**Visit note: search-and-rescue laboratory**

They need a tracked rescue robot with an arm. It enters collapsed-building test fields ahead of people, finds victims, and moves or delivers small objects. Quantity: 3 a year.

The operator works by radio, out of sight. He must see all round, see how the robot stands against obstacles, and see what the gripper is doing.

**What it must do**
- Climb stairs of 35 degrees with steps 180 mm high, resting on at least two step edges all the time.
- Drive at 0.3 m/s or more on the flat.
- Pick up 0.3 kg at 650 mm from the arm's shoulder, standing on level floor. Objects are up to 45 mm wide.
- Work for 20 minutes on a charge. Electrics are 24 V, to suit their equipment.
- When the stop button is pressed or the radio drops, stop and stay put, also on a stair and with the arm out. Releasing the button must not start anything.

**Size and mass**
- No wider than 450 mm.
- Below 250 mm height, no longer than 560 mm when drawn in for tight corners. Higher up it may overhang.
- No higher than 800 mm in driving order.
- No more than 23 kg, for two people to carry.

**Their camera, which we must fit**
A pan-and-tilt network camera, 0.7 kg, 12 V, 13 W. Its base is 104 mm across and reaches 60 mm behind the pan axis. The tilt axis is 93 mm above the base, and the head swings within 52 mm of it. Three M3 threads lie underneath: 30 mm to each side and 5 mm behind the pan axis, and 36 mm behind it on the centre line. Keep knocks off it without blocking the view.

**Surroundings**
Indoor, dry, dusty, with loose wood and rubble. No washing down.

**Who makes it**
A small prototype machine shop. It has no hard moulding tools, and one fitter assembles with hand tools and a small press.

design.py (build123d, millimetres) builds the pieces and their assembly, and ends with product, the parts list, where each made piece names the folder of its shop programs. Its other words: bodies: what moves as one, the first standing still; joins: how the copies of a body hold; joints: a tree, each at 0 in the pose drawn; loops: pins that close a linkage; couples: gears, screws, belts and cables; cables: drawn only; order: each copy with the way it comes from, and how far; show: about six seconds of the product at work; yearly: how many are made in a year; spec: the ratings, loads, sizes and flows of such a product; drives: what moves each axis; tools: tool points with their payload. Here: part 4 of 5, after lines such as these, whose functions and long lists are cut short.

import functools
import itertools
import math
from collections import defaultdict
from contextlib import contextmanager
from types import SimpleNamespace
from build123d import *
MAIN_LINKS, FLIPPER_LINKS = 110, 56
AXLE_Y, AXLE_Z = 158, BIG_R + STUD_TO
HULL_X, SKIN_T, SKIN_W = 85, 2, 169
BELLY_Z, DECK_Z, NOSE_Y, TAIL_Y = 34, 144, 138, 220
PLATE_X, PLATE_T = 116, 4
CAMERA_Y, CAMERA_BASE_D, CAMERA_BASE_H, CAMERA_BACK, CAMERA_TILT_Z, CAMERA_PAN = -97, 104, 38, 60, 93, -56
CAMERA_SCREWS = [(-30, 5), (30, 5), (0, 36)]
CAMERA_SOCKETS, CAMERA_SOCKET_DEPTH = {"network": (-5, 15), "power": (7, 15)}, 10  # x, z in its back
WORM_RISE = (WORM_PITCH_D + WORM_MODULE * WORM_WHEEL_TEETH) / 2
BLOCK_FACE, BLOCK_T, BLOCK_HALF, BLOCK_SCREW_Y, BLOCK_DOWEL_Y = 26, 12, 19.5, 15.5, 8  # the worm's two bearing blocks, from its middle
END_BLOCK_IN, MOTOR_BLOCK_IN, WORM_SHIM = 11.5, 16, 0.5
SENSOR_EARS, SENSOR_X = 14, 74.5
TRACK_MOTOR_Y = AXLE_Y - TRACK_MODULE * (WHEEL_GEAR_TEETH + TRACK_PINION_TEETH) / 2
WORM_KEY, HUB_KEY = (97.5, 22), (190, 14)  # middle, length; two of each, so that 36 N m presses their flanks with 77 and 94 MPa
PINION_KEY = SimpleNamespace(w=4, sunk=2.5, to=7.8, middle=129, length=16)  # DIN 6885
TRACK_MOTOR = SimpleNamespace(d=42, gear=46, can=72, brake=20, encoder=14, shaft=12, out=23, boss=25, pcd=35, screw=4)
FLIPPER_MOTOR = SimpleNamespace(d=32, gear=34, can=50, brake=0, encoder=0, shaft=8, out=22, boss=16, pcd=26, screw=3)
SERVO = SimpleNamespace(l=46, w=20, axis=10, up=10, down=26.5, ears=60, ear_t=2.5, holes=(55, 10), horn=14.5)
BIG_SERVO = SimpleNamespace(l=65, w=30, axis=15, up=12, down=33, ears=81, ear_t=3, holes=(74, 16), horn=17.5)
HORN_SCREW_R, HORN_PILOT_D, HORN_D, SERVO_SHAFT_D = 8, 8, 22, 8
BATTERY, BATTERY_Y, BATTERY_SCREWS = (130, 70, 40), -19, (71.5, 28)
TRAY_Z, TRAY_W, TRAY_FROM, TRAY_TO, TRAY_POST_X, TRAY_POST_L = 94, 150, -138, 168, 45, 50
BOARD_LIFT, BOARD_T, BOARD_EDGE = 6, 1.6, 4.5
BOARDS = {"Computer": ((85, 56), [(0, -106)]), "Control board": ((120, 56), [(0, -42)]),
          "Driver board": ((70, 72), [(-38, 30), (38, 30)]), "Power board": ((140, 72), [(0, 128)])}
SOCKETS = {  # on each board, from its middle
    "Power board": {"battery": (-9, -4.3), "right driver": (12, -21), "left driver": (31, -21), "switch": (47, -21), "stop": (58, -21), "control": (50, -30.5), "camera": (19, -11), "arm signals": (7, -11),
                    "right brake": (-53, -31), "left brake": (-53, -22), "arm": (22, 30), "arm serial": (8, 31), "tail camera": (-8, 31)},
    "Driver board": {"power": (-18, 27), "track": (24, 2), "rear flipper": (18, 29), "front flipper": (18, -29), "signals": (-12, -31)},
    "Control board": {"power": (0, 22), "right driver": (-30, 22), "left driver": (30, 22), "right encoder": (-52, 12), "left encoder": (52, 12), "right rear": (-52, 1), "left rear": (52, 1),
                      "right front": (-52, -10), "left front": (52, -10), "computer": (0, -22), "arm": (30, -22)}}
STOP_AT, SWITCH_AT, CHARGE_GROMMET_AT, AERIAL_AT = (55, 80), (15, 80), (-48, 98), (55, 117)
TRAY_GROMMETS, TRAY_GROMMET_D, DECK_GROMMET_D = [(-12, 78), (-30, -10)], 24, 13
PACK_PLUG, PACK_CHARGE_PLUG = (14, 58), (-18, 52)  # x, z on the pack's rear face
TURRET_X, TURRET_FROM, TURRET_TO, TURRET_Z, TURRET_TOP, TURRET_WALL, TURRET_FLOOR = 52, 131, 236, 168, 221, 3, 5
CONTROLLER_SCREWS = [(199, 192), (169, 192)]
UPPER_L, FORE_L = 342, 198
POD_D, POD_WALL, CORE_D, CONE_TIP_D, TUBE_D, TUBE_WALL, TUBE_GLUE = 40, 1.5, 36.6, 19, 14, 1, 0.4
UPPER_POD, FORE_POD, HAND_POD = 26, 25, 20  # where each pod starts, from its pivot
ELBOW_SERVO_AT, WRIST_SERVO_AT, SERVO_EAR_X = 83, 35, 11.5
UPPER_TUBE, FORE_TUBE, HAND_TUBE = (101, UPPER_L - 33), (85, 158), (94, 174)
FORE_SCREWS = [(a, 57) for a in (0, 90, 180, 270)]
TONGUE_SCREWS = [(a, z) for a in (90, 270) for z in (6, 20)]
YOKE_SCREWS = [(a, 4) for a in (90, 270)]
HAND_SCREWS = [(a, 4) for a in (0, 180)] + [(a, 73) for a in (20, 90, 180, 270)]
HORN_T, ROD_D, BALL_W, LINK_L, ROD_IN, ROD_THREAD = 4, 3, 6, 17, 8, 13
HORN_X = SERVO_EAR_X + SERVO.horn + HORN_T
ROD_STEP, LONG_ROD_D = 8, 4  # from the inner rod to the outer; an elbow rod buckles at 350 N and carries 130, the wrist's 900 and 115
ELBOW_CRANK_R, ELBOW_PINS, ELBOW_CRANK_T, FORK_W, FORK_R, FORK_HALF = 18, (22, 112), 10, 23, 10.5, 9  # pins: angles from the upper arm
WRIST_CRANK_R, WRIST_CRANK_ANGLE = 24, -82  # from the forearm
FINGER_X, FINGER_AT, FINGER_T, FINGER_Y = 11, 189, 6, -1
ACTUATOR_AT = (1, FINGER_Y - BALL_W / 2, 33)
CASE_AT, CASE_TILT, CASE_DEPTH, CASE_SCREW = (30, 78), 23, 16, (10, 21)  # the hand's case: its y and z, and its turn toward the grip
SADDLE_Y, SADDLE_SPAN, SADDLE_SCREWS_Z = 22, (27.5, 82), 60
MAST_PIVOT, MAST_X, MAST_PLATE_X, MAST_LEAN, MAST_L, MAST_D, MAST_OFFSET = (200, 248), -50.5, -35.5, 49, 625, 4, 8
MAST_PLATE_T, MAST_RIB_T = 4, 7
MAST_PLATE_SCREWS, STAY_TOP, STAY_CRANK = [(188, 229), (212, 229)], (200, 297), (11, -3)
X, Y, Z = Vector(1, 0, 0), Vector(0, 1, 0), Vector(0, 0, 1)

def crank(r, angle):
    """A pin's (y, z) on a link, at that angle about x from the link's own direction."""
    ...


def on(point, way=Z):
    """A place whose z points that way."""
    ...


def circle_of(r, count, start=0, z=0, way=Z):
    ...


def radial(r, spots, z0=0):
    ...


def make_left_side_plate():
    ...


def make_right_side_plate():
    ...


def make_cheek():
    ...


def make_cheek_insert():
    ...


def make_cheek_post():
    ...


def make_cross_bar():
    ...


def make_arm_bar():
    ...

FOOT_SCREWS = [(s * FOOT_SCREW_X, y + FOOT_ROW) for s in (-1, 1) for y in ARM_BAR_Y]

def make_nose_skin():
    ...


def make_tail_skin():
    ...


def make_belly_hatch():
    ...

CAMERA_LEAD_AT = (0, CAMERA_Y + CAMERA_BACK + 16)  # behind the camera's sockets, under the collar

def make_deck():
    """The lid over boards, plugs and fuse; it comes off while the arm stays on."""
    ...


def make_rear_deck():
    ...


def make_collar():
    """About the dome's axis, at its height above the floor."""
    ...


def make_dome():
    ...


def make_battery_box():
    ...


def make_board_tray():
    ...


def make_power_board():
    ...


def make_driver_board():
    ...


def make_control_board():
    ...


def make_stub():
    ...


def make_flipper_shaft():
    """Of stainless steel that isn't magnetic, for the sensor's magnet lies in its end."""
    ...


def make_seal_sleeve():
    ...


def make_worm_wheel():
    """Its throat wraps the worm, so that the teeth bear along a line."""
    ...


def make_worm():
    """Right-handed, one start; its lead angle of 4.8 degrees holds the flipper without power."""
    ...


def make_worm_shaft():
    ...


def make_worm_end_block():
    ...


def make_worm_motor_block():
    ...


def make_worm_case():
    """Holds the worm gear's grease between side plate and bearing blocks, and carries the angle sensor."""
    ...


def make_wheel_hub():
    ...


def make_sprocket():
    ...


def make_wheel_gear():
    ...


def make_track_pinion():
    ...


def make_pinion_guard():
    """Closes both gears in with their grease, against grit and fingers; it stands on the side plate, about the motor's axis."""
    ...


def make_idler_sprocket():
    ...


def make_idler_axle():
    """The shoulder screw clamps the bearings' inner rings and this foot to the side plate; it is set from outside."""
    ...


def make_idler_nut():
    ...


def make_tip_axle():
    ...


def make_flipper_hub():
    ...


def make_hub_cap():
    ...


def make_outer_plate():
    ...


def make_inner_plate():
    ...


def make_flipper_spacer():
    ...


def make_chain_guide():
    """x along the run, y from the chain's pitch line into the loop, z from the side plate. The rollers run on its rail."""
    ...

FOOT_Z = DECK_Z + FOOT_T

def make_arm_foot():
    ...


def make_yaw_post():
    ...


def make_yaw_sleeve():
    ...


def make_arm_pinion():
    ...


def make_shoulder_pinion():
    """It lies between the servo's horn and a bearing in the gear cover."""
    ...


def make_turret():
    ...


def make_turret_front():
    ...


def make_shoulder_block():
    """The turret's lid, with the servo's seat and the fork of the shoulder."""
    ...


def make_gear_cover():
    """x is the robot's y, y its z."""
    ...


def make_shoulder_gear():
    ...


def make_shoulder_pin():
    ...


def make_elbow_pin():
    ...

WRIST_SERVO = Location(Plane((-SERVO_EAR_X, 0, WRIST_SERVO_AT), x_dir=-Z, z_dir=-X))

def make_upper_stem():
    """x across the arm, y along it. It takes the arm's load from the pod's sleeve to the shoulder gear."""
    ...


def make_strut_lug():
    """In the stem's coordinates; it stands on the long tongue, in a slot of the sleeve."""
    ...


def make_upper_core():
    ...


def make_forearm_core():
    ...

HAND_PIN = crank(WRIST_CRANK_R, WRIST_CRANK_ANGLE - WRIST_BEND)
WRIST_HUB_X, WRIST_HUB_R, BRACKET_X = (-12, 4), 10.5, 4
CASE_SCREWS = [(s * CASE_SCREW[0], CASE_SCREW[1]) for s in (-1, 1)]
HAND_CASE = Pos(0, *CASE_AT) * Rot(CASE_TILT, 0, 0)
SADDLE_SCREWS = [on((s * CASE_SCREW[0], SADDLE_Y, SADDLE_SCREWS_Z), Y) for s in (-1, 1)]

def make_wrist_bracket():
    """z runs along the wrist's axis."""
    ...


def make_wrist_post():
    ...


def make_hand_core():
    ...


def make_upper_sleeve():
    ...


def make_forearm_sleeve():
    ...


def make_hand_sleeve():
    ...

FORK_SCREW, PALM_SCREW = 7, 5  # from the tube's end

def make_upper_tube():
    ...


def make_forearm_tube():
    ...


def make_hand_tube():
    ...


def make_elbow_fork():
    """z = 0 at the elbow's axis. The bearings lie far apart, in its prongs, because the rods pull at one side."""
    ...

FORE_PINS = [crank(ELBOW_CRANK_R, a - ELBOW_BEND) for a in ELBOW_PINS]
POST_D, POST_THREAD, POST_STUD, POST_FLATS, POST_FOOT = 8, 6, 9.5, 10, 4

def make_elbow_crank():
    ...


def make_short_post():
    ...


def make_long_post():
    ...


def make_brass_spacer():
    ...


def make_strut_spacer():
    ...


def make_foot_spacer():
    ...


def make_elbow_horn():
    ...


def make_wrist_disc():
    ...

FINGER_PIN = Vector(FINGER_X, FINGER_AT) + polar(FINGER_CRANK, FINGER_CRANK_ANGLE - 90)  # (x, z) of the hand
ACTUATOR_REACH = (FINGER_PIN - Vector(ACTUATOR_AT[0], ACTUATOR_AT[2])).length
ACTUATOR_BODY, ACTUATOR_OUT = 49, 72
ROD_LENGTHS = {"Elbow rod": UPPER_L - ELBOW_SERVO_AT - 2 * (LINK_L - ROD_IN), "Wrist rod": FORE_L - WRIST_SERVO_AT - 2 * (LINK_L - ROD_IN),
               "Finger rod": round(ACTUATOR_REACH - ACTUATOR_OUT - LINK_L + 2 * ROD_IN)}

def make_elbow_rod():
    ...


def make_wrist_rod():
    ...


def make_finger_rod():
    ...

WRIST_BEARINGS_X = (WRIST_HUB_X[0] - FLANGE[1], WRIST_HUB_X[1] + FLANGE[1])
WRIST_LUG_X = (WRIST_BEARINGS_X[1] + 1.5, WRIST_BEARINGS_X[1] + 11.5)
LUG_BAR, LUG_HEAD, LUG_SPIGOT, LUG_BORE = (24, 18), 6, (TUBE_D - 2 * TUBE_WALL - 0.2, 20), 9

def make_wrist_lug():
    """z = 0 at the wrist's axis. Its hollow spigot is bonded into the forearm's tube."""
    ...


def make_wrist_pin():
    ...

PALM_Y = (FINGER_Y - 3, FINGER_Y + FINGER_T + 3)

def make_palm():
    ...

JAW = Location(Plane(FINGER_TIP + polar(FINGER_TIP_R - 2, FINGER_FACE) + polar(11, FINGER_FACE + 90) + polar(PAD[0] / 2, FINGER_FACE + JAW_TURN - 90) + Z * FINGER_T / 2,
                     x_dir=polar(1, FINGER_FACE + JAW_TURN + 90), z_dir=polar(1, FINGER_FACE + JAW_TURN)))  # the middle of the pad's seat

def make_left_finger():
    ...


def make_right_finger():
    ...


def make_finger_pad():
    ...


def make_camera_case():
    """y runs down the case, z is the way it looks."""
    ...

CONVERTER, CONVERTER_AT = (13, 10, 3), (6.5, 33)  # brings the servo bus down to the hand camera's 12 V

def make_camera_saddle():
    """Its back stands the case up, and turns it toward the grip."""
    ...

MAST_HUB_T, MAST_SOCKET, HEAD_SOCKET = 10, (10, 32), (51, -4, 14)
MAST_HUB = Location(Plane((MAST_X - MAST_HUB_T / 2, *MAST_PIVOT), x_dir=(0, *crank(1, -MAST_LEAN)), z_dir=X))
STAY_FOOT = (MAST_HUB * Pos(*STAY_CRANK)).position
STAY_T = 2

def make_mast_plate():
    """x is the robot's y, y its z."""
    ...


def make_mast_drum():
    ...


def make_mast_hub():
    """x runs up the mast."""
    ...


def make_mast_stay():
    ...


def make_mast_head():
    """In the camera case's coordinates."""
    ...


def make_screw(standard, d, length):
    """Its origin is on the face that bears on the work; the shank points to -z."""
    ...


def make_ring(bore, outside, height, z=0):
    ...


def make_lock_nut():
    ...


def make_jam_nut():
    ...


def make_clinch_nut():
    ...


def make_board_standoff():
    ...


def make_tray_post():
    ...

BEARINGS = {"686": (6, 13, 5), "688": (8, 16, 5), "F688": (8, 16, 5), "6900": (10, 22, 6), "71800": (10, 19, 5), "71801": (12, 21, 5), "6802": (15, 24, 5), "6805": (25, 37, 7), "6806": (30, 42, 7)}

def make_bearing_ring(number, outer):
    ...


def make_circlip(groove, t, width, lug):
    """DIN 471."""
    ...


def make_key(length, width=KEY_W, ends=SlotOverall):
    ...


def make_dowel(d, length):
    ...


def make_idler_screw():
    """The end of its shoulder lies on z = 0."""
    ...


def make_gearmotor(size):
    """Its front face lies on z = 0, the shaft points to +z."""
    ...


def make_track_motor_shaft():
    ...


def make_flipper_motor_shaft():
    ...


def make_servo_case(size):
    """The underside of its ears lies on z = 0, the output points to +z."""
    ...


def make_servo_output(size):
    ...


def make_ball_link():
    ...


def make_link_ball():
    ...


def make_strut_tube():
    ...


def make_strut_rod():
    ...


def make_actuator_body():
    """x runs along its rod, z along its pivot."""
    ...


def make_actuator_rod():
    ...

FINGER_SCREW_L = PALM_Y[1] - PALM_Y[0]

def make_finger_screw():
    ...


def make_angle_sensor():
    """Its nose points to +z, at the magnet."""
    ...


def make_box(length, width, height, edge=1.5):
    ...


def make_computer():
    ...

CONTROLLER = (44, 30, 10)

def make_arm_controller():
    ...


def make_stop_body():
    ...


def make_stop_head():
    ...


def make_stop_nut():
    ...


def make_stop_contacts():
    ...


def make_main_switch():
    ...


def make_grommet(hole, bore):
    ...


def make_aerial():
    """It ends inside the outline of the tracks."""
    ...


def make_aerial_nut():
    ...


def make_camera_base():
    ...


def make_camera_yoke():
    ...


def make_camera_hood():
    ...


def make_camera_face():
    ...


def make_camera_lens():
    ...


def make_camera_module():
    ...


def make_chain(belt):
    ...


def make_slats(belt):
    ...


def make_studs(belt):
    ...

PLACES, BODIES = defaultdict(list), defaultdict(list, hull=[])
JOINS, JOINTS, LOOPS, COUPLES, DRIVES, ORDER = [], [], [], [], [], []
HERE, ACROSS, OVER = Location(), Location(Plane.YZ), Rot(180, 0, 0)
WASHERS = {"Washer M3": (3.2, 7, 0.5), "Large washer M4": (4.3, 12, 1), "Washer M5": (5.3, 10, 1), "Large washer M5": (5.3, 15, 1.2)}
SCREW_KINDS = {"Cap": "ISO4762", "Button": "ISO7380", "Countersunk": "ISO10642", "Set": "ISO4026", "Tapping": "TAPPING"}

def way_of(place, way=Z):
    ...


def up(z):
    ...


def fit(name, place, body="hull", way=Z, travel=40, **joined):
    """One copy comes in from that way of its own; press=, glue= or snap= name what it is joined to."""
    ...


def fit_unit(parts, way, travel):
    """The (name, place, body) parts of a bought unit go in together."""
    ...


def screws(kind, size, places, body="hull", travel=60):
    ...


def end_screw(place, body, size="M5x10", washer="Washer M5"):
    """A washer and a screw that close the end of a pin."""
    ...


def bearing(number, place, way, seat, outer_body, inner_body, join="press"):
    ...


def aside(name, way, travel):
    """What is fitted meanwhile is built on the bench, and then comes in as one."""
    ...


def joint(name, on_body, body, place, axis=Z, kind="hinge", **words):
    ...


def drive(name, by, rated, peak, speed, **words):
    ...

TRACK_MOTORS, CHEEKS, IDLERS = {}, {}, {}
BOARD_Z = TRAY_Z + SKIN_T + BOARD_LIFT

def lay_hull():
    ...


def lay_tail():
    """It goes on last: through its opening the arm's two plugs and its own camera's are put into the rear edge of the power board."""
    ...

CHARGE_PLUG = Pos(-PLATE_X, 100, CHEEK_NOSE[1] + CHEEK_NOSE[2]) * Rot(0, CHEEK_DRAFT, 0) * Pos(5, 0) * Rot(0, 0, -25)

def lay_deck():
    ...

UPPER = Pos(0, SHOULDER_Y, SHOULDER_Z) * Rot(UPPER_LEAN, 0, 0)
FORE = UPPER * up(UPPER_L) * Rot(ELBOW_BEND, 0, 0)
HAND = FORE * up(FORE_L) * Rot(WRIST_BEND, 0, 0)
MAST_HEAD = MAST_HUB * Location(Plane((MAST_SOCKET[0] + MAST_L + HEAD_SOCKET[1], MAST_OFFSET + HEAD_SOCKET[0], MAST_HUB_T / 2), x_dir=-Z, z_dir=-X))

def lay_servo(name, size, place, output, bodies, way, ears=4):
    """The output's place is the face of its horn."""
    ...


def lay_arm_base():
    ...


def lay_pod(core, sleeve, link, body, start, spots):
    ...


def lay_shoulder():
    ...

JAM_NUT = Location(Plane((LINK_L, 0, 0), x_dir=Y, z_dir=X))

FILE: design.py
def lay_rods(name, link, bodies, r, pins, at, length, side):
    """A parallel linkage. The elbow's two rods, their cranks a quarter turn apart, have no dead point."""
    horn_body, next_body = bodies
    for k, angle in enumerate(pins):
        body, (y, z) = f"{name.lower()} {k + 1}", crank(r, angle)
        start = link * Location(Plane((side * (HORN_X + BALL_W / 2 + k * ROD_STEP), y, at + z), x_dir=Z, z_dir=X * side))
        ends = [(start, horn_body), (start * Pos(length - at, 0) * Rot(0, 0, 180), next_body)]
        if k:
            fit("Brass spacer", start * up(-BALL_W / 2 - ROD_STEP), horn_body)
        with aside(body, way_of(start), 20):
            fit(name, start * on((LINK_L - ROD_IN, 0, 0), X), body)
            for end, owner in ends:
                fit("Jam nut", end * JAM_NUT, body, -Z, 12)
                fit_unit([("Ball link", end, body), ("Link ball", end, owner)], way_of(end, -X), 20)
        for (end, owner), size in zip(ends, ("M3x18" if k else "M3x10", "M3x12")):
            screws("Button", size, [end * up(BALL_W / 2)], owner)
        joint(body, horn_body, body, start)
        LOOPS.append({"between": [body, next_body], "at": ends[1][0].position, "axis": X})


def lay_forearm(fork):
    body, axis = "forearm", FORE * ACROSS
    disc = FORE * WRIST_SERVO * up(SERVO.horn) * Rot(0, 0, 180 - WRIST_CRANK_ANGLE)
    with aside(body, way_of(UPPER), 50):
        core = fit("Forearm core", FORE, body)
        lay_pod("Forearm core", "Forearm sleeve", FORE, body, FORE_POD, FORE_SCREWS)
        fit("Elbow crank", axis * up(-ELBOW_CRANK_T / 2), body, -Y)
        screws("Button", "M3x8", [FORE * p for p in radial(POD_D / 2, TONGUE_SCREWS, FORE_POD)], body)
        for name, pin in zip(("Short post", "Long post"), FORE_PINS):
            fit(name, axis * Pos(*pin, ELBOW_CRANK_T / 2), body)
        servo = lay_servo("Wrist servo", SERVO, FORE * WRIST_SERVO, disc, (body, "wrist disc"), Z, 2)
        fit("Wrist lug", FORE * up(FORE_L), body, glue=fit("Forearm tube", FORE * up(FORE_TUBE[0]), body, glue=core))
    for side in (axis, axis * OVER):
        fit("Spacer 8x10x1.5", side * up(ELBOW_CRANK_T / 2), body)
        bearing("688", side * up(FORK_W / 2 - 5), Z, fork, "upper arm", body)
    fit("Elbow pin", axis * up(-FORK_W / 2), body, -Z, 50)
    end_screw(axis * up(FORK_W / 2), body)
    fit("Wrist disc", disc, "wrist disc")
    screws("Countersunk", "M3x8", [disc * p for p in circle_of(HORN_SCREW_R, 4, 45, HORN_T)], "wrist disc")
    joint("elbow", "upper arm", body, axis, range=[-143, 9])  # at each end the inner rod comes up to the outer one's pin
    joint("wrist disc", body, "wrist disc", disc, holds_by=servo)
    drive("wrist", servo, 1.5, 2, 45)
    lay_rods("Elbow rod", UPPER, ("elbow horn", body), ELBOW_CRANK_R, ELBOW_PINS, ELBOW_SERVO_AT, UPPER_L, 1)


def lay_camera(place, body, size, kind="Tapping"):
    fit("Camera module", place, body)
    fit("Camera case", place, body)
    screws(kind, size, [place * Pos(*p, CASE_DEPTH - 6) for p in CASE_SCREWS], body)


FINGERS = {"left": HAND * Location(Plane((FINGER_X, FINGER_Y + FINGER_T, FINGER_AT), x_dir=X, z_dir=-Y)),
           "right": HAND * Location(Plane((-FINGER_X, FINGER_Y, FINGER_AT), x_dir=-X, z_dir=Y))}
ACTUATOR = HAND * Location(Plane(ACTUATOR_AT, x_dir=(FINGER_PIN.X - ACTUATOR_AT[0], 0, FINGER_PIN.Y - ACTUATOR_AT[2]), z_dir=-Y))


def lay_hand():
    body, axis, eye_place = "hand", HAND * ACROSS, ACTUATOR * Pos(ACTUATOR_REACH, 0) * Rot(0, 0, 180)
    with aside(body, -X, 15):
        bracket = fit("Wrist bracket", axis, body)
        bearing("F688", axis * up(WRIST_BEARINGS_X[0]), -Z, bracket, body, "forearm")
        bearing("F688", axis * up(WRIST_BEARINGS_X[1]) * OVER, -Z, bracket, body, "forearm")
        fit("Wrist post", axis * Pos(*HAND_PIN, -BRACKET_X) * OVER, body)
        screws("Button", "M4x16", [axis * Pos(*HAND_PIN, BRACKET_X)], body)
        fit("Wrist pin", axis, "forearm")
        end_screw(axis * up(WRIST_BEARINGS_X[0]) * OVER, "forearm")
        core = fit("Hand core", HAND, body)
        actuator = fit_unit([("Actuator", ACTUATOR, "actuator"), ("Actuator rod", ACTUATOR, "actuator rod")], X, 40)
        fit("Dowel 3x36", HAND * on((ACTUATOR_AT[0], -18, ACTUATOR_AT[2]), Y), body)  # the sleeve shuts it in
        lay_pod("Hand core", "Hand sleeve", HAND, body, HAND_POD, HAND_SCREWS)
        screws("Button", "M3x8", [HAND * p for p in radial(POD_D / 2, YOKE_SCREWS, HAND_POD)], body)
        fit("Hand tube", HAND * up(HAND_TUBE[0]), body, glue=core)
        fit("Palm", HAND, body)
        screws("Tapping", "2.2x6.5", [HAND * p for p in radial(TUBE_D / 2, [(90, -PALM_SCREW)], HAND_TUBE[1])], body)
        with aside("finger rod", way_of(ACTUATOR, X), 12):
            fit("Finger rod", ACTUATOR * on((ACTUATOR_OUT - ROD_IN, 0, 0), X), "actuator rod")
            for place in (ACTUATOR * Pos(ACTUATOR_OUT - LINK_L, 0), eye_place):
                fit("Jam nut", place * JAM_NUT, "actuator rod", -Z, 12)
        fit_unit([("Ball link", eye_place, "actuator rod"), ("Link ball", eye_place, "left finger")], way_of(ACTUATOR, X), 12)
        with aside("fingers", way_of(HAND), 40):
            fingers = []
            for side, place in FINGERS.items():
                fingers.append(fit(f"{side.title()} finger", place, f"{side} finger"))
                fit("Finger pad", place * JAW, f"{side} finger", travel=8, glue=fingers[-1])
            fit("Insert M3", eye_place * up(-BALL_W / 2), "left finger", press=fingers[0])  # knurled, and melted in
        for s in (-1, 1):
            fit("Finger screw", HAND * on((s * FINGER_X, PALM_Y[1], FINGER_AT), Y), body)
            fit("Lock nut M3", HAND * on((s * FINGER_X, PALM_Y[0], FINGER_AT), -Y), body)
        screws("Button", "M3x12", [eye_place * up(BALL_W / 2)], "left finger")
        with aside("hand camera", way_of(HAND, Y), 40):
            saddle = fit("Camera saddle", HAND, body, Y)
            fit("Camera converter", HAND * Location(Plane((CONVERTER_AT[0], SADDLE_Y, CONVERTER_AT[1]), x_dir=X, z_dir=Y)), body, glue=saddle)
            lay_camera(HAND * HAND_CASE, body, "2.9x16")
        screws("Tapping", "2.9x16", [HAND * p for p in SADDLE_SCREWS], body)
    end_screw(axis * up(WRIST_LUG_X[1]), "forearm", "M5x10", "Large washer M5")
    lay_rods("Wrist rod", FORE, ("wrist disc", body), WRIST_CRANK_R, [WRIST_CRANK_ANGLE], WRIST_SERVO_AT, FORE_L, -1)
    joint("wrist", "forearm", body, axis, range=[-65, 49])  # each end is 33 degrees short of a dead point of the one rod
    joint("gripper", body, "left finger", FINGERS["left"], range=[-8, 27])  # 57 open, to shut
    joint("right finger", body, "right finger", FINGERS["right"])
    joint("actuator pivot", body, "actuator", ACTUATOR)
    joint("actuator stroke", "actuator", "actuator rod", ACTUATOR, X, "slide", range=[-3, 10], holds_by=actuator)
    LOOPS.append({"between": ["actuator rod", "left finger"], "at": eye_place.position, "axis": way_of(ACTUATOR)})
    COUPLES.append({"follows": "right finger", "drive": "gripper", "ratio": 1, "between": fingers[::-1]})
    drive("gripper", actuator, 0.8, 1.2, 20)  # 80 N, 120 at stall, on a crank of 20 at 32 degrees or more


def lay_mast():
    body, plate = "turret", ACROSS * up(MAST_PLATE_X)
    pivot, face = plate * Pos(MAST_PIVOT) * OVER, MAST_X + MAST_HUB_T / 2
    top = Vector(face, *STAY_TOP)
    stay = Location(Plane((face, STAY_FOOT.Y, STAY_FOOT.Z), x_dir=(0, top.Y - STAY_FOOT.Y, top.Z - STAY_FOOT.Z), z_dir=X))
    fit("Mast plate", plate, body, Y, 12)
    screws("Button", "M3x10", [on((MAST_PLATE_X - MAST_RIB_T, *p), -X) for p in MAST_PLATE_SCREWS], body)
    fit("Mast drum", pivot, body)
    fit("Brass spacer", plate * Pos(STAY_TOP) * OVER, body)
    with aside("mast", -X, 30):
        hub = fit("Mast hub", MAST_HUB, body)
        fit("Mast stay", stay, body)
        screws("Tapping", "2.9x9.5", [stay * up(STAY_T)], body)
        tube = fit("Mast tube", MAST_HUB * on((MAST_SOCKET[0], MAST_OFFSET, MAST_HUB_T / 2), X), body, glue=hub)
        with aside("mast camera", way_of(MAST_HUB, X), 30):
            JOINS.append([fit("Mast head", MAST_HEAD, body), tube, "glue"])
            lay_camera(MAST_HEAD, body, "2.9x16")
    end_screw(MAST_HUB * OVER, body, "M4x25", "Large washer M4")
    screws("Button", "M3x14", [on(top, -X)], body)


lay_hull()
lay_deck()
with aside("arm", Z, 60):
    lay_arm_base()
    lay_forearm(lay_shoulder())
    lay_hand()
    lay_mast()
screws("Button", "M4x16", [Pos(x, y, FOOT_Z) for x, y in FOOT_SCREWS])
lay_tail()
fit("Charge plug", CHARGE_PLUG, rests=CHEEKS["right"])


def copies(name, piece):
    return [place * piece for place in PLACES[name]]


# ======== Pieces ========
ALUMINIUM, SHEET, STEEL, BRASS = "aluminium 6061-T6", "aluminium 5052-H32", "steel C45", "brass C360"
ORANGE, WHITE, BLACK, GREY = "#ff7228 paint", "white plastic", "black plastic", "#9aa0a8 plastic"
MADE = [  # material, finish, pieces
    (ALUMINIUM, "aluminium", "Left side plate, Right side plate, Cheek post, Cross bar, Arm bar, Worm end block, Worm motor block, Wheel hub, Flipper spacer, Hub cap, "
     "Outer plate, Yaw sleeve, Elbow fork, Elbow crank, Foot spacer, Mast stay, Elbow horn, Wrist disc"),
    ("aluminium 7075-T6", "aluminium", "Stub, Flipper hub, Sprocket, Idler sprocket, Wheel gear, Yaw post, Shoulder gear"),
    (ALUMINIUM, "white paint", "Upper stem, Strut lug, Wrist lug, Wrist bracket, Wrist post"),
    (ALUMINIUM, "#6f7478 paint", "Inner plate"),
    (ALUMINIUM, "black anodised", "Upper sleeve, Forearm sleeve, Hand sleeve, Upper tube, Forearm tube, Hand tube, Gear cover"),
    (SHEET, ORANGE, "Nose skin, Tail skin, Belly hatch, Deck, Rear deck"),
    (SHEET, "aluminium", "Board tray"),
    (STEEL, "steel", "Worm shaft, Track pinion, Arm pinion, Shoulder pinion"),
    ("alloy steel 42CrMo4", "brass", "Short post, Long post"),
    ("stainless steel 303", "stainless steel", "Flipper shaft, Seal sleeve, Idler axle, Tip axle, Shoulder pin, Elbow pin, Wrist pin, Elbow rod, Wrist rod"),
    ("stainless steel 304", "stainless steel", "Idler nut, Finger rod"),
    (BRASS, "brass", "Brass spacer, Strut spacer, Mast drum"),
    ("brass C260", "brass", "Mast plate"),
    ("acetal (POM)", WHITE, "Arm foot"),
    ("acetal (POM)", BLACK, "Chain guide"),
    ("ABS", "black paint", "Cheek"),
    ("acrylic", "#5a0c0c plastic", "Cheek insert"),
    ("PA12", "#ff5a26 paint", "Collar"),
    ("PA12", WHITE, "Turret, Turret front, Shoulder block, Upper core, Forearm core, Hand core, Palm, Left finger, Right finger, Battery box, Mast hub, Mast head"),
    ("PA12", BLACK, "Camera saddle, Pinion guard, Worm case"),
    ("PA12", "#b4b8ba plastic", "Camera case"),
    ("rubber", "white rubber", "Finger pad"),
    ("FR4", "green plastic", "Power board, Driver board, Control board"),
]


def thread(male, d, place, depth, pitch=None):
    """A thread that runs from a place down its z."""
    return {"male": male, "d": d, "pitch": pitch or {3: 0.5, 4: 0.7, 5: 0.8, 6: 1}[d], "from": place.position, "to": (place * up(-depth)).position}


def tapped(d, places, depth):
    return [thread(False, d, place, depth) for place in places]


def unit(name, **parts):
    """A bought unit; each part is (finish, grams) or (finish, grams, threads)."""
    return {part.replace("_", " "): {"bought": name, "finish": finish, "grams": grams, **({"threads": rest[0]} if rest else {})} for part, (finish, grams, *rest) in parts.items()}


def horn_threads(size):
    return tapped(3, circle_of(HORN_SCREW_R, 4, 45, size.horn), 3.5)


def face_threads(size):
    return tapped(size.screw, circle_of(size.pcd / 2, 4, 45), 8)


WORM_SERVO, SERVO_OUTPUT = "bus servo with self-locking worm gear,", "270 deg, disc horn on an 8 mm shaft in two ball bearings"


def belt_unit(name, links):
    return {f"{name} {part}": {"bought": f"track belt: attachment chain 06C of {links} links, with slats and rubber studs riveted on in turn, 36 wide", "material": material, "finish": finish, "grams": round(links * grams)}
            for part, material, finish, grams in (("chain", "steel", "steel", 4.2), ("slats", "HDPE", WHITE, 1.2), ("studs", "rubber", "black rubber", 1.1))}


PIECES = {name: {"folder": name.lower().replace(" ", "_"), "material": material, "finish": finish} for material, finish, names in MADE for name in names.split(", ")}
for name, length in ROD_LENGTHS.items():
    PIECES[name]["threads"] = [thread(True, 3, up(length), ROD_THREAD), thread(True, 3, OVER, ROD_THREAD)]
for name in ("Short post", "Long post"):
    PIECES[name]["threads"] = [thread(True, POST_THREAD, up(-2), POST_STUD - 2)]
PIECES["Elbow crank"]["threads"] = tapped(POST_THREAD, [Pos(*pin, ELBOW_CRANK_T) for pin in FORE_PINS], ELBOW_CRANK_T)
PIECES |= {name: {"bought": f"{SCREW_KINDS[name.split()[0]]} {name.split()[2]}", "finish": "stainless steel"} for name in PLACES if name.split()[0] in SCREW_KINDS}
PIECES |= {f"Bearing {number} {ring}": {"bought": f"BEARING {number}"} for number in BEARINGS for ring in ("inner", "outer")}
PIECES |= {name: {"bought": bought} for name, bought in (
    ("Washer M3", "ISO7089 M3"), ("Lock nut M3", "ISO10511 M3"), ("Jam nut", "ISO4035 M3"), ("Clinch nut", "CLINCH M3"), ("Board standoff", "STANDOFF M3x8"), ("Insert M3", "INSERT M3x6"),
    ("Washer M5", "ISO7089 M5"), ("Magnet", "MAGNET 6x3"), ("Main switch", "SWITCH rocker"))}
PIECES |= {name: {"bought": f"ISO2338 {name.split()[1]}"} for name in PLACES if name.startswith("Dowel")}
PIECES |= {name: {"bought": bought, "material": material, "finish": finish, "grams": grams} for name, bought, material, finish, grams in (
    ("Circlip 15", "shaft circlip DIN 471 15 x 1, groove 14.3 x 1.1", "spring steel", "blackened spring steel", 0.7),
    ("Circlip 25", "shaft circlip DIN 471 25 x 1.2, groove 23.9 x 1.3", "spring steel", "blackened spring steel", 1.9),
    ("Circlip 30", "shaft circlip DIN 471 30 x 1.5, groove 28.6 x 1.6", "spring steel", "blackened spring steel", 3.3),
    ("Worm", "worm, module 2, one start, right hand, 24 pitch diameter, bore 12, pinned, case-hardened and ground", "case-hardening steel 16MnCr5", "bright steel", 86),
    ("Worm wheel", "throated worm wheel, module 2, 30 teeth, right hand, bore 15 with two keyways, phosphor bronze", "phosphor bronze", "bronze", 240),
    ("Worm shim", "bearing shim 15 x 19 x 0.5, of a set from 0.1 to 0.9", "steel", "steel", 0.4),
    ("Worm key", "parallel key DIN6885 A 5 x 5 x 22, steel C45", STEEL, "bright steel", 4.1),
    ("Hub key", "parallel key DIN6885 B 5 x 5 x 14, steel C45", STEEL, "bright steel", 2.7),
    ("Pinion key", "parallel key DIN6885 A 4 x 4 x 16, steel C45", STEEL, "bright steel", 1.9),
    ("Spacer 6x8x6", "spacer ring 6 x 8 x 6", "steel", "steel", 1),
    ("Shaft seal", "rotary shaft seal 18 x 24 x 4, type A, nbr", "rubber", "black rubber", 1.5),
    ("Shim 6x8x1", "shim ring 6 x 8 x 1", "steel", "steel", 0.2),
    ("Shim 10x13x0.5", "shim ring 10 x 13 x 0.5", "steel", "steel", 0.2),
    ("Spacer 8x10x1.5", "spacer ring 8 x 10 x 1.5", "steel", "steel", 0.3),
    ("Large washer M4", "large washer ISO7093 M4, 4.3 x 12 x 1", "steel", "zinc steel", 0.8),
    ("Large washer M5", "large washer ISO7093 M5, 5.3 x 15 x 1.2", "steel", "zinc steel", 1.4),
    ("Dome", "clear acrylic globe 198 with neck and lip, free-blown from sheet, without a seam", "acrylic", "clear", 188),
    ("Deck grommet", "slit rubber grommet for a 13 mm hole, 13 x 5, 2 mm panel", "rubber", "black rubber", 1),
    ("Camera grommet", "rubber grommet for a 24 mm hole, 24 x 20, 2 mm panel", "rubber", "black rubber", 2),
    ("Tray grommet", "rubber grommet for a 24 mm hole, 24 x 20, 2 mm panel", "rubber", "black rubber", 2),
    ("Mast tube", "pultruded carbon fibre tube 4 x 2.5 x 625", "carbon fibre", BLACK, 7.5))}
for name in ("Deck grommet", "Camera grommet", "Tray grommet", "Circlip 15", "Circlip 25", "Circlip 30"):
    PIECES[name]["flexible"] = True
PIECES |= {
    **{f"Bearing {number} {ring}": {"bought": bought, "material": "steel", "finish": "steel", "grams": round(share * grams, 1)} for ring, share in (("inner", 1 / 3), ("outer", 2 / 3))
       for number, bought, grams in (("6806", "thin section bearing 30 x 42 x 7, radial, 2.9 kN", 24), ("F688", "flanged ball bearing F688, 8 x 16 x 5, flange 18 x 1.1", 4.5),
                                     ("71800", "angular contact bearing 71800, 10 x 19 x 5", 5.4), ("71801", "angular contact bearing 71801, 12 x 21 x 5", 6))},  # the last two take the worm's thrust of 600 N
    **belt_unit("Main belt", MAIN_LINKS), **belt_unit("Flipper belt", FLIPPER_LINKS),
    **unit("planetary gear motor 42 mm, 24 V 70 W, 154 rpm, 3.9 N m, with spring-applied brake 24 V 6 W and encoder", Track_motor=("steel", 790, face_threads(TRACK_MOTOR)), Track_motor_shaft=("steel", 26)),
    **unit("shoulder screw 6 x 30, M5, ISO 7379, 12.9", Idler_screw=("blackened steel", 10.4, [thread(True, 5, up(-2.4), 7.1)])),
    **unit("planetary gear motor 32 mm, 24 V 20 W, 110 rpm, 1.5 N m", Flipper_motor=("steel", 270, face_threads(FLIPPER_MOTOR)), Flipper_motor_shaft=("steel", 11)),
    **unit(f"{WORM_SERVO} 46 x 20, 24 V, 1.5 N m, 4 N m at stall, {SERVO_OUTPUT}", Wrist_servo=(BLACK, 68), Wrist_servo_output=("aluminium", 9, horn_threads(SERVO))),
    **unit(f"{WORM_SERVO} 46 x 20, 24 V, 2.3 N m, 6 N m at stall, {SERVO_OUTPUT}", Servo=(BLACK, 78), Servo_output=("aluminium", 9, horn_threads(SERVO))),
    **unit(f"{WORM_SERVO} 65 x 30, 24 V, 6 N m, 15 N m at stall, {SERVO_OUTPUT}", Shoulder_servo=(BLACK, 190), Shoulder_servo_output=("aluminium", 11, horn_threads(BIG_SERVO))),
    **unit("micro linear servo actuator 12 mm with self-locking screw, 24 V, stroke 16, 80 N", Actuator=("aluminium", 22), Actuator_rod=("steel", 4, tapped(3, [on((ACTUATOR_OUT, 0, 0), X)], 10))),
    **unit("potted step-down converter, 15 to 36 V in, 12 V 0.5 A out", Camera_converter=(BLACK, 1)),
    **unit("ball link M3, 6 mm ball", Ball_link=("aluminium", 1, tapped(3, [on((LINK_L, 0, 0), X)], 10)), Link_ball=("steel", 0.6)),
    **unit("gas spring with ball eyes 3/8, stroke 40, length 141, 40 N", Strut_tube=("steel", 15), Strut_rod=("chrome", 5), Strut_ball=("steel", 0.6)),
    **unit("network camera with pan and tilt stepper motors, 12 V 13 W", Camera_base=(GREY, 330, tapped(3, [on((x, y, 0), -Z) for x, y in CAMERA_SCREWS], 7)), Camera_yoke=(GREY, 90), Camera_hood=(GREY, 200),
           Camera_face=(WHITE, 30), Camera_lens=(BLACK, 50)),
    **unit("wireless camera module with 90 deg screw-in lens, 12 V 1 W", Camera_module=("#4c5054 plastic", 14)),
    **unit("magnetic angle sensor, 5 V, 360 deg, flange mount", Angle_sensor=(BLACK, 8)),
    **unit("lithium-ion battery pack 25.2 V 6 Ah, 40 A, with protection and thermistor, XT60 plug and fused XT30 charge plug", Battery=("blue plastic", 720),
           Battery_plug=("yellow plastic", 4), Battery_charge_plug=("yellow plastic", 1)),
    **unit("single-board computer with WLAN, Ethernet and a 5 V serial port, 5 V 8 W", Computer=("green plastic", 60)),
    **unit("bus servo controller, 24 V 8 A, with a 12 V outlet", Arm_controller=(BLACK, 20, tapped(3, [on((s * 15, 0, 0), -Z) for s in (-1, 1)], 6))),
    **unit("emergency stop button 16 mm, 30 mm head, twist release, 1 NC", Stop_button=(BLACK, 5, [thread(True, 16, up(-0.5), 9, 1)]), Stop_button_head=("red plastic", 6),
           Stop_button_nut=("grey plastic", 1.5, [thread(False, 16, up(-SKIN_T), 4, 1)]), Stop_button_contacts=("grey plastic", 5)),
    **unit("stub aerial 2.4 GHz on an SMA bulkhead", Aerial=("black rubber", 9, [thread(True, 6.35, HERE, 9, 0.706)]), Aerial_nut=("brass", 0.5, [thread(False, 6.35, up(2), 2, 0.706)])),
    **unit("charging plug EC3, 2 poles, 60 A", Charge_plug=("#2a86d8 plastic", 5)),
    **unit("male-female hexagon standoff M4 x 50 + 7, 7 across flats, aluminium", Tray_post=("aluminium", 5.5, [thread(True, 4, HERE, 7), thread(False, 4, up(TRAY_POST_L), 10)])),
    **unit("slotted shoulder screw 4 x 12, M3", Finger_screw=("steel", 1.9, [thread(True, 3, up(-FINGER_SCREW_L), 5)])),
}

if __name__ == "__main__":
    assembly = Compound(children=[
        *copies("Left side plate", make_left_side_plate()),  # Left side plate
        *copies("Stub", make_stub()),  # Stub
        *copies("Flipper shaft", make_flipper_shaft()),  # Flipper shaft
        *copies("Seal sleeve", make_seal_sleeve()),  # Seal sleeve
        *copies("Worm wheel", make_worm_wheel()),  # Worm wheel
        *copies("Worm motor block", make_worm_motor_block()),  # Worm motor block
        *copies("Worm shaft", make_worm_shaft()),  # Worm shaft
        *copies("Worm", make_worm()),  # Worm
        *copies("Worm end block", make_worm_end_block()),  # Worm end block
        *copies("Worm case", make_worm_case()),  # Worm case
        *copies("Idler axle", make_idler_axle()),  # Idler axle
        *copies("Idler nut", make_idler_nut()),  # Idler nut
        *copies("Cheek post", make_cheek_post()),  # Cheek post
        *copies("Cheek", make_cheek()),  # Cheek
        *copies("Cross bar", make_cross_bar()),  # Cross bar
        *copies("Arm bar", make_arm_bar()),  # Arm bar
        *copies("Right side plate", make_right_side_plate()),  # Right side plate
        *copies("Track pinion", make_track_pinion()),  # Track pinion
        *copies("Pinion guard", make_pinion_guard()),  # Pinion guard
        *copies("Wheel hub", make_wheel_hub()),  # Wheel hub
        *copies("Sprocket", make_sprocket()),  # Sprocket
        *copies("Wheel gear", make_wheel_gear()),  # Wheel gear
        *copies("Idler sprocket", make_idler_sprocket()),  # Idler sprocket
        *copies("Chain guide", make_chain_guide()),  # Chain guide
        *copies("Outer plate", make_outer_plate()),  # Outer plate
        *copies("Flipper hub", make_flipper_hub()),  # Flipper hub
        *copies("Flipper spacer", make_flipper_spacer()),  # Flipper spacer
        *copies("Tip axle", make_tip_axle()),  # Tip axle
        *copies("Inner plate", make_inner_plate()),  # Inner plate
        *copies("Hub cap", make_hub_cap()),  # Hub cap
        *copies("Board tray", make_board_tray()),  # Board tray
        *copies("Power board", make_power_board()),  # Power board
        *copies("Control board", make_control_board()),  # Control board
        *copies("Driver board", make_driver_board()),  # Driver board
        *copies("Belly hatch", make_belly_hatch()),  # Belly hatch
        *copies("Battery box", make_battery_box()),  # Battery box
        *copies("Nose skin", make_nose_skin()),  # Nose skin
        *copies("Cheek insert", make_cheek_insert()),  # Cheek insert
        *copies("Tail skin", make_tail_skin()),  # Tail skin
        *copies("Deck", make_deck()),  # Deck
        *copies("Collar", make_collar()),  # Collar
        *copies("Rear deck", make_rear_deck()),  # Rear deck
        *copies("Dome", make_dome()),  # Dome
        *copies("Arm foot", make_arm_foot()),  # Arm foot
        *copies("Yaw post", make_yaw_post()),  # Yaw post
        *copies("Yaw sleeve", make_yaw_sleeve()),  # Yaw sleeve
        *copies("Turret", make_turret()),  # Turret
        *copies("Arm pinion", make_arm_pinion()),  # Arm pinion
        *copies("Shoulder block", make_shoulder_block()),  # Shoulder block
        *copies("Turret front", make_turret_front()),  # Turret front
        *copies("Shoulder pinion", make_shoulder_pinion()),  # Shoulder pinion
        *copies("Gear cover", make_gear_cover()),  # Gear cover
        *copies("Upper core", make_upper_core()),  # Upper core
        *copies("Upper sleeve", make_upper_sleeve()),  # Upper sleeve
        *copies("Upper stem", make_upper_stem()),  # Upper stem
        *copies("Strut lug", make_strut_lug()),  # Strut lug
        *copies("Elbow horn", make_elbow_horn()),  # Elbow horn
        *copies("Shoulder gear", make_shoulder_gear()),  # Shoulder gear
        *copies("Upper tube", make_upper_tube()),  # Upper tube
        *copies("Elbow fork", make_elbow_fork()),  # Elbow fork
        *copies("Shoulder pin", make_shoulder_pin()),  # Shoulder pin
        *copies("Foot spacer", make_foot_spacer()),  # Foot spacer
        *copies("Strut spacer", make_strut_spacer()),  # Strut spacer
        *copies("Forearm core", make_forearm_core()),  # Forearm core
        *copies("Forearm sleeve", make_forearm_sleeve()),  # Forearm sleeve
        *copies("Elbow crank", make_elbow_crank()),  # Elbow crank
        *copies("Short post", make_short_post()),  # Short post
        *copies("Long post", make_long_post()),  # Long post
        *copies("Forearm tube", make_forearm_tube()),  # Forearm tube
        *copies("Wrist lug", make_wrist_lug()),  # Wrist lug
        *copies("Elbow pin", make_elbow_pin()),  # Elbow pin
        *copies("Wrist disc", make_wrist_disc()),  # Wrist disc
        *copies("Elbow rod", make_elbow_rod()),  # Elbow rod
        *copies("Brass spacer", make_brass_spacer()),  # Brass spacer
        *copies("Wrist bracket", make_wrist_bracket()),  # Wrist bracket
        *copies("Wrist post", make_wrist_post()),  # Wrist post
        *copies("Hand core", make_hand_core()),  # Hand core
        *copies("Wrist pin", make_wrist_pin()),  # Wrist pin
        *copies("Hand sleeve", make_hand_sleeve()),  # Hand sleeve
        *copies("Hand tube", make_hand_tube()),  # Hand tube
        *copies("Palm", make_palm()),  # Palm
        *copies("Finger rod", make_finger_rod()),  # Finger rod
        *copies("Left finger", make_left_finger()),  # Left finger
        *copies("Finger pad", make_finger_pad()),  # Finger pad
        *copies("Right finger", make_right_finger()),  # Right finger
        *copies("Camera saddle", make_camera_saddle()),  # Camera saddle
        *copies("Camera case", make_camera_case()),  # Camera case
        *copies("Wrist rod", make_wrist_rod()),  # Wrist rod
        *copies("Mast plate", make_mast_plate()),  # Mast plate
        *copies("Mast drum", make_mast_drum()),  # Mast drum
        *copies("Mast hub", make_mast_hub()),  # Mast hub
        *copies("Mast stay", make_mast_stay()),  # Mast stay
        *copies("Mast head", make_mast_head()),  # Mast head
        *copies("Bearing 6802 outer", make_bearing_ring("6802", True)),  # Bearing 6802 outer
        *copies("Bearing 6802 inner", make_bearing_ring("6802", False)),  # Bearing 6802 inner
        *copies("Shaft seal", make_ring(17.9, 24.2, 4)),  # Shaft seal
        *copies("Worm key", make_key(WORM_KEY[1])),  # Worm key

        *copies("Circlip 15", make_circlip(14.3, 1, 2.2, 3.6)),  # Circlip 15
        *copies("Magnet", make_ring(0, 6, 3)),  # Magnet
        *copies("Bearing 71801 outer", make_bearing_ring("71801", True)),  # Bearing 71801 outer
        *copies("Bearing 71801 inner", make_bearing_ring("71801", False)),  # Bearing 71801 inner
        *copies("Flipper motor", make_gearmotor(FLIPPER_MOTOR)),  # Flipper motor
        *copies("Flipper motor shaft", make_flipper_motor_shaft()),  # Flipper motor shaft
        *copies("Bearing 71800 outer", make_bearing_ring("71800", True)),  # Bearing 71800 outer
        *copies("Bearing 71800 inner", make_bearing_ring("71800", False)),  # Bearing 71800 inner
        *copies("Worm shim", make_ring(15, 18.9, WORM_SHIM)),  # Worm shim
        *copies("Angle sensor", make_angle_sensor()),  # Angle sensor
        *copies("Idler screw", make_idler_screw()),  # Idler screw
        *copies("Spacer 6x8x6", make_ring(6.05, 8, 6)),  # Spacer 6x8x6
        *copies("Track motor", make_gearmotor(TRACK_MOTOR)),  # Track motor
        *copies("Track motor shaft", make_track_motor_shaft()),  # Track motor shaft
        *copies("Bearing 6806 outer", make_bearing_ring("6806", True)),  # Bearing 6806 outer
        *copies("Bearing 6806 inner", make_bearing_ring("6806", False)),  # Bearing 6806 inner
        *copies("Circlip 30", make_circlip(28.6, 1.5, 3.5, 5)),  # Circlip 30
        *copies("Bearing 686 outer", make_bearing_ring("686", True)),  # Bearing 686 outer
        *copies("Bearing 686 inner", make_bearing_ring("686", False)),  # Bearing 686 inner
        *copies("Washer M3", make_ring(*WASHERS["Washer M3"])),  # Washer M3
        *copies("Main belt chain", make_chain("main")),  # Main belt chain
        *copies("Main belt slats", make_slats("main")),  # Main belt slats
        *copies("Main belt studs", make_studs("main")),  # Main belt studs
        *copies("Hub key", make_key(HUB_KEY[1], ends=Rectangle)),  # Hub key
        *copies("Pinion key", make_key(PINION_KEY.length, PINION_KEY.w)),  # Pinion key
        *copies("Shim 6x8x1", make_ring(6.05, 8, 1)),  # Shim 6x8x1
        *copies("Flipper belt chain", make_chain("flipper")),  # Flipper belt chain
        *copies("Flipper belt slats", make_slats("flipper")),  # Flipper belt slats
        *copies("Flipper belt studs", make_studs("flipper")),  # Flipper belt studs
        *copies("Tray post", make_tray_post()),  # Tray post
        *copies("Board standoff", make_board_standoff()),  # Board standoff
        *copies("Tray grommet", make_grommet(TRAY_GROMMET_D, 20)),  # Tray grommet
        *copies("Computer", make_computer()),  # Computer
        *copies("Battery", make_box(*BATTERY)),  # Battery
        *copies("Battery plug", make_box(8, 16, 16, 1)),  # Battery plug
        *copies("Battery charge plug", make_box(5, 10, 10, 0.8)),  # Battery charge plug
        *copies("Aerial", make_aerial()),  # Aerial
        *copies("Aerial nut", make_aerial_nut()),  # Aerial nut
        *copies("Clinch nut", make_clinch_nut()),  # Clinch nut
        *copies("Stop button", make_stop_body()),  # Stop button
        *copies("Stop button head", make_stop_head()),  # Stop button head
        *copies("Stop button nut", make_stop_nut()),  # Stop button nut
        *copies("Stop button contacts", make_stop_contacts()),  # Stop button contacts
        *copies("Main switch", make_main_switch()),  # Main switch
        *copies("Deck grommet", make_grommet(DECK_GROMMET_D, 5)),  # Deck grommet
        *copies("Camera grommet", make_grommet(TRAY_GROMMET_D, 20)),  # Camera grommet
        *copies("Camera base", make_camera_base()),  # Camera base
        *copies("Camera yoke", make_camera_yoke()),  # Camera yoke
        *copies("Camera hood", make_camera_hood()),  # Camera hood
        *copies("Camera face", make_camera_face()),  # Camera face
        *copies("Camera lens", make_camera_lens()),  # Camera lens
        *copies("Bearing 6805 outer", make_bearing_ring("6805", True)),  # Bearing 6805 outer
        *copies("Bearing 6805 inner", make_bearing_ring("6805", False)),  # Bearing 6805 inner
        *copies("Arm controller", make_arm_controller()),  # Arm controller
        *copies("Servo", make_servo_case(SERVO)),  # Servo
        *copies("Servo output", make_servo_output(SERVO)),  # Servo output
        *copies("Circlip 25", make_circlip(23.9, 1.2, 3, 4.4)),  # Circlip 25
        *copies("Shoulder servo", make_servo_case(BIG_SERVO)),  # Shoulder servo
        *copies("Shoulder servo output", make_servo_output(BIG_SERVO)),  # Shoulder servo output
        *copies("Bearing 688 outer", make_bearing_ring("688", True)),  # Bearing 688 outer
        *copies("Bearing 688 inner", make_bearing_ring("688", False)),  # Bearing 688 inner
        *copies("Bearing F688 outer", make_bearing_ring("F688", True)),  # Bearing F688 outer
        *copies("Bearing F688 inner", make_bearing_ring("F688", False)),  # Bearing F688 inner
        *copies("Bearing 6900 outer", make_bearing_ring("6900", True)),  # Bearing 6900 outer
        *copies("Bearing 6900 inner", make_bearing_ring("6900", False)),  # Bearing 6900 inner
        *copies("Shim 10x13x0.5", make_ring(10.05, 13, 0.5)),  # Shim 10x13x0.5
        *copies("Large washer M4", make_ring(*WASHERS["Large washer M4"])),  # Large washer M4
        *copies("Large washer M5", make_ring(*WASHERS["Large washer M5"])),  # Large washer M5
        *copies("Strut tube", make_strut_tube()),  # Strut tube
        *copies("Strut rod", make_strut_rod()),  # Strut rod
        *copies("Strut ball", make_link_ball()),  # Strut ball
        *copies("Lock nut M3", make_lock_nut()),  # Lock nut M3
        *copies("Wrist servo", make_servo_case(SERVO)),  # Wrist servo
        *copies("Wrist servo output", make_servo_output(SERVO)),  # Wrist servo output
        *copies("Spacer 8x10x1.5", make_ring(8.05, 10, 1.5)),  # Spacer 8x10x1.5
        *copies("Washer M5", make_ring(*WASHERS["Washer M5"])),  # Washer M5
        *copies("Jam nut", make_jam_nut()),  # Jam nut
        *copies("Ball link", make_ball_link()),  # Ball link
        *copies("Link ball", make_link_ball()),  # Link ball
        *copies("Insert M3", make_ring(3, 4, FINGER_T, -FINGER_T)),  # Insert M3
        *copies("Actuator", make_actuator_body()),  # Actuator
        *copies("Actuator rod", make_actuator_rod()),  # Actuator rod
        *copies("Dowel 3x6", make_dowel(3, 6)),  # Dowel 3x6
        *copies("Dowel 3x10", make_dowel(3, 10)),  # Dowel 3x10
        *copies("Dowel 3x18", make_dowel(3, 18)),  # Dowel 3x18
        *copies("Dowel 6x10", make_dowel(6, 10)),  # Dowel 6x10
        *copies("Dowel 3x36", make_dowel(3, 36)),  # Dowel 3x36
        *copies("Finger screw", make_finger_screw()),  # Finger screw
        *copies("Camera module", make_camera_module()),  # Camera module
        *copies("Camera converter", make_box(*CONVERTER, 0.5)),  # Camera converter
        *copies("Mast tube", make_ring(2.5, MAST_D, MAST_L)),  # Mast tube
        *copies("Charge plug", make_box(18, 14, 8)),  # Charge plug
        *copies("Button screw M3x6", make_screw("ISO7380", 3, 6)),  # Button screw M3x6
        *copies("Button screw M3x8", make_screw("ISO7380", 3, 8)),  # Button screw M3x8
        *copies("Button screw M3x10", make_screw("ISO7380", 3, 10)),  # Button screw M3x10
        *copies("Button screw M3x12", make_screw("ISO7380", 3, 12)),  # Button screw M3x12
        *copies("Button screw M3x14", make_screw("ISO7380", 3, 14)),  # Button screw M3x14
        *copies("Button screw M3x16", make_screw("ISO7380", 3, 16)),  # Button screw M3x16
        *copies("Button screw M3x18", make_screw("ISO7380", 3, 18)),  # Button screw M3x18
        *copies("Button screw M4x8", make_screw("ISO7380", 4, 8)),  # Button screw M4x8
        *copies("Button screw M4x10", make_screw("ISO7380", 4, 10)),  # Button screw M4x10
        *copies("Button screw M4x16", make_screw("ISO7380", 4, 16)),  # Button screw M4x16
        *copies("Button screw M4x25", make_screw("ISO7380", 4, 25)),  # Button screw M4x25
        *copies("Button screw M5x10", make_screw("ISO7380", 5, 10)),  # Button screw M5x10
        *copies("Button screw M5x12", make_screw("ISO7380", 5, 12)),  # Button screw M5x12
        *copies("Cap screw M3x20", make_screw("ISO4762", 3, 20)),  # Cap screw M3x20
        *copies("Cap screw M3x25", make_screw("ISO4762", 3, 25)),  # Cap screw M3x25
        *copies("Cap screw M3x40", make_screw("ISO4762", 3, 40)),  # Cap screw M3x40
        *copies("Cap screw M4x35", make_screw("ISO4762", 4, 35)),  # Cap screw M4x35
        *copies("Countersunk screw M3x8", make_screw("ISO10642", 3, 8)),  # Countersunk screw M3x8
        *copies("Countersunk screw M3x10", make_screw("ISO10642", 3, 10)),  # Countersunk screw M3x10
        *copies("Countersunk screw M3x12", make_screw("ISO10642", 3, 12)),  # Countersunk screw M3x12
        *copies("Countersunk screw M4x10", make_screw("ISO10642", 4, 10)),  # Countersunk screw M4x10
        *copies("Countersunk screw M4x12", make_screw("ISO10642", 4, 12)),  # Countersunk screw M4x12
        *copies("Countersunk screw M4x16", make_screw("ISO10642", 4, 16)),  # Countersunk screw M4x16
        *copies("Set screw M4x4", make_screw("ISO4026", 4, 4)),  # Set screw M4x4
        *copies("Tapping screw 2.2x6.5", make_screw("TAPPING", 2.2, 6.5)),  # Tapping screw 2.2x6.5
        *copies("Tapping screw 2.2x9.5", make_screw("TAPPING", 2.2, 9.5)),  # Tapping screw 2.2x9.5
        *copies("Tapping screw 2.9x9.5", make_screw("TAPPING", 2.9, 9.5)),  # Tapping screw 2.9x9.5
        *copies("Tapping screw 2.9x13", make_screw("TAPPING", 2.9, 13)),  # Tapping screw 2.9x13
        *copies("Tapping screw 2.9x16", make_screw("TAPPING", 2.9, 16)),  # Tapping screw 2.9x16
    ])

def lead(d, colour, *way, bend=0):
    """Points along a cable, whose corners are rounded; a name among them is the body that the next ones lie on."""
    body, points, through = "hull", [], []
    for item in way:
        if isinstance(item, str):
            body = item
        else:
            points.append((body, Vector(item)))
    legs = [b - a for (_, a), (_, b) in zip(points, points[1:])]
    for k, (body, point) in enumerate(points):
        if k in (0, len(legs)):
            through.append([body, point, legs[min(k, len(legs) - 1)].normalized()])
            continue
        before, after = legs[k - 1], legs[k]
        back = min(max(2, max(bend, 3.4 * d) * math.tan(math.radians(before.get_angle(after)) / 2)), before.length * (0.95 if k == 1 else 0.48), after.length * (0.95 if k == len(legs) - 1 else 0.48))
        through += [[body, point - before.normalized() * back, before.normalized()], [body, point + after.normalized() * back, after.normalized()]]
    return {"d": d, "finish": f"{colour} rubber", "through": through}


def plug(board, name, height, side="right", shift=(0, 0)):
    """The way down into a socket from that height."""
    (x, y), (u, v) = BOARDS[board][1][-1 if side == "left" else 0], SOCKETS[board][name]
    return [(x + u + shift[0], y + v + shift[1], z) for z in (height, BOARD_Z + BOARD_T + 4)]


def within(frame, *points):
    return [(frame * Pos(p)).position for p in points]


def side_leads(side):
    s, worm_z, can_end = 1 if side == "left" else -1, AXLE_Z + WORM_RISE, AXLE_Y - BLOCK_FACE - BLOCK_T - FLIPPER_MOTOR.gear - FLIPPER_MOTOR.can
    motor_end = PLATE_X - TRACK_MOTOR.gear - TRACK_MOTOR.can - TRACK_MOTOR.brake - TRACK_MOTOR.encoder
    from_motor = lambda x, y, z: [(s * motor_end, s * (TRACK_MOTOR_Y + y), AXLE_Z + z), (-s * x, s * (TRACK_MOTOR_Y + y), AXLE_Z + z)]
    to_driver = [(-53, 52, 86), (80, 54, 86), (80, 54, 124)] if s > 0 else [(53, -52, 86), (-30, -38, 86), (*TRAY_GROMMETS[1], 86), (*TRAY_GROMMETS[1], 126)]
    to_power = [(-79, 108, 124)] if s > 0 else [(66, -72, 92.6), (-79, 92, 92.6), (-79, 92, 124)]
    leads = [lead(4, "red", *plug("Power board", f"{side} driver", 127)[::-1], *[(33, 78, 127)] * (s > 0), *plug("Driver board", "power", 127, side)),
             lead(3, "grey", *plug("Control board", f"{side} driver", 119)[::-1], *plug("Driver board", "signals", 119, side)),
             lead(4, "black", *from_motor(53, 0, 6), *to_driver, *plug("Driver board", "track", 124 if s > 0 else 126, side)),
             lead(2, "black", *from_motor(79 if s > 0 else 66, 8.5, 0), *to_power, *plug("Power board", f"{side} brake", 124)),
             lead(3, "grey", *from_motor(59, 0, -6), (-s * 59, s * 64, 82), (-s * 59, s * 44, 82), (s * 79, -30, 82), (s * 79, -30, 122), *plug("Control board", f"{side} encoder", 122))]
    for end, t in (("rear", 1), ("front", -1)):
        y = plug("Control board", f"{side} {end}", 0)[0][1]
        leads += [lead(3, "black", (s * 93, t * can_end, worm_z), (s * 93, t * 16, worm_z), (s * 72, t * 16, 131), *plug("Driver board", f"{end} flipper", 131, side)),
                  lead(2.5, "grey", (s * (SENSOR_X - 7), t * AXLE_Y, AXLE_Z), (s * 57, t * AXLE_Y, AXLE_Z), (s * 57, t * 135, 89.6), (s * 57, y + t * 24, 89.6), (s * 79, y, 89.6), (s * 79, y, 122),
                       *plug("Control board", f"{side} {end}", 122))]
    return leads


def out_of_lug(x, y):
    """From the wrist servo through the forearm's tube."""
    return within(FORE, (x, y, WRIST_SERVO_AT + SERVO.l - SERVO.axis), (x, y, FORE_TUBE[1] + LUG_HEAD + 4 - y), (x + 2, 15, FORE_TUBE[1] + LUG_HEAD + 5 - y))


def supply_leads(colour, k):
    """Battery, charge lead, main switch and stop button; k is 1 for one pole, -1 for the other."""
    pack, (tx, ty), (gx, gy), (sx, sy), (ex, ey) = BATTERY_Y + BATTERY[1] / 2, TRAY_GROMMETS[0], CHARGE_GROMMET_AT, SWITCH_AT, STOP_AT
    (px, pz), (cx, cz), (jx, jy, jz) = PACK_PLUG, PACK_CHARGE_PLUG, plug("Power board", "battery", 0, shift=(-3.6 * k, 2))[1]  # its socket lies flat, and looks forward
    return [lead(3.5, colour, (px - 3.6 * k, pack + 16, pz), (px - 3.6 * k, 46, pz), (jx, ty - 4, pz - 6), (jx, ty - 4, jz), (jx, jy, jz)),
            lead(2.5, colour, (cx - 2.5 * k, pack + 10, cz), (cx - 2.5 * k, 46, cz), (tx - 6, ty - 2.5 - 1.3 * k, cz - 2 + k), (tx - 6, ty - 2.5 - 1.3 * k, 120), (gx, gy - 1.25 * k, 120), (gx, gy - 1.25 * k, 158),
                 (-74, 88 - 1.5 * k, 153), *within(CHARGE_PLUG, (20, -3 * k, 4), (9, -3 * k, 4))),
            lead(1.6, "red", (sx + 3.5 * k, sy, DECK_Z - 17), (sx + 3.5 * k, sy, 117 + k), (41 + k, 88 - k, 117 + k), *plug("Power board", "switch", 124, shift=(1.25 * k, 0))),
            lead(1.6, "yellow", (ex + 4.4, ey + 6.6 * k, DECK_Z - 34), (ex + 4.4, ey + 6.6 * k, 102), (72, ey + 4 * k, 102), (72, ey + 4 * k, 124), *plug("Power board", "stop", 124, shift=(1.25 * k, 0)))]


def out_of_camera(name):
    """From its socket down through the deck."""
    x, z = CAMERA_SOCKETS[name]
    return [(x, CAMERA_Y + CAMERA_BACK - CAMERA_SOCKET_DEPTH, DECK_Z + z), (x, CAMERA_LEAD_AT[1] + 3, DECK_Z + z), (x, CAMERA_LEAD_AT[1] + 3, 128)]


COMPUTER_TOP, CONTROLLER_X, CONTROLLER_BACK = BOARD_Z + 14, TURRET_WALL - TURRET_X + CONTROLLER[2], (CONTROLLER_SCREWS[0][0] + CONTROLLER_SCREWS[1][0] + CONTROLLER[0]) / 2


def hand_camera_leads(colour, k):
    """One pole, from the wrist servo to the converter, and on to the camera."""
    x, y, (before, after) = 9 + 0.8 * k, SADDLE_Y + CONVERTER[2] / 2, (CONVERTER_AT[1] + s * CONVERTER[1] / 2 for s in (-1, 1))
    return [lead(1.4, colour, "forearm", *out_of_lug(0.8 * k, 1.5), *within(FORE, (14 + 0.8 * k, 26, FORE_L - 14 - 0.8 * k)), "hand", *within(HAND, (16 + k, 26, 6), (x, y, 20), (x, y, before)), bend=14),
            lead(1.4, colour, "hand", *within(HAND, (x, y, after), (x, y, after + 4), (x - 6, y, 57)), *within(HAND * HAND_CASE, (x - 6, 7, -15), (x - 6, 7, 0)))]
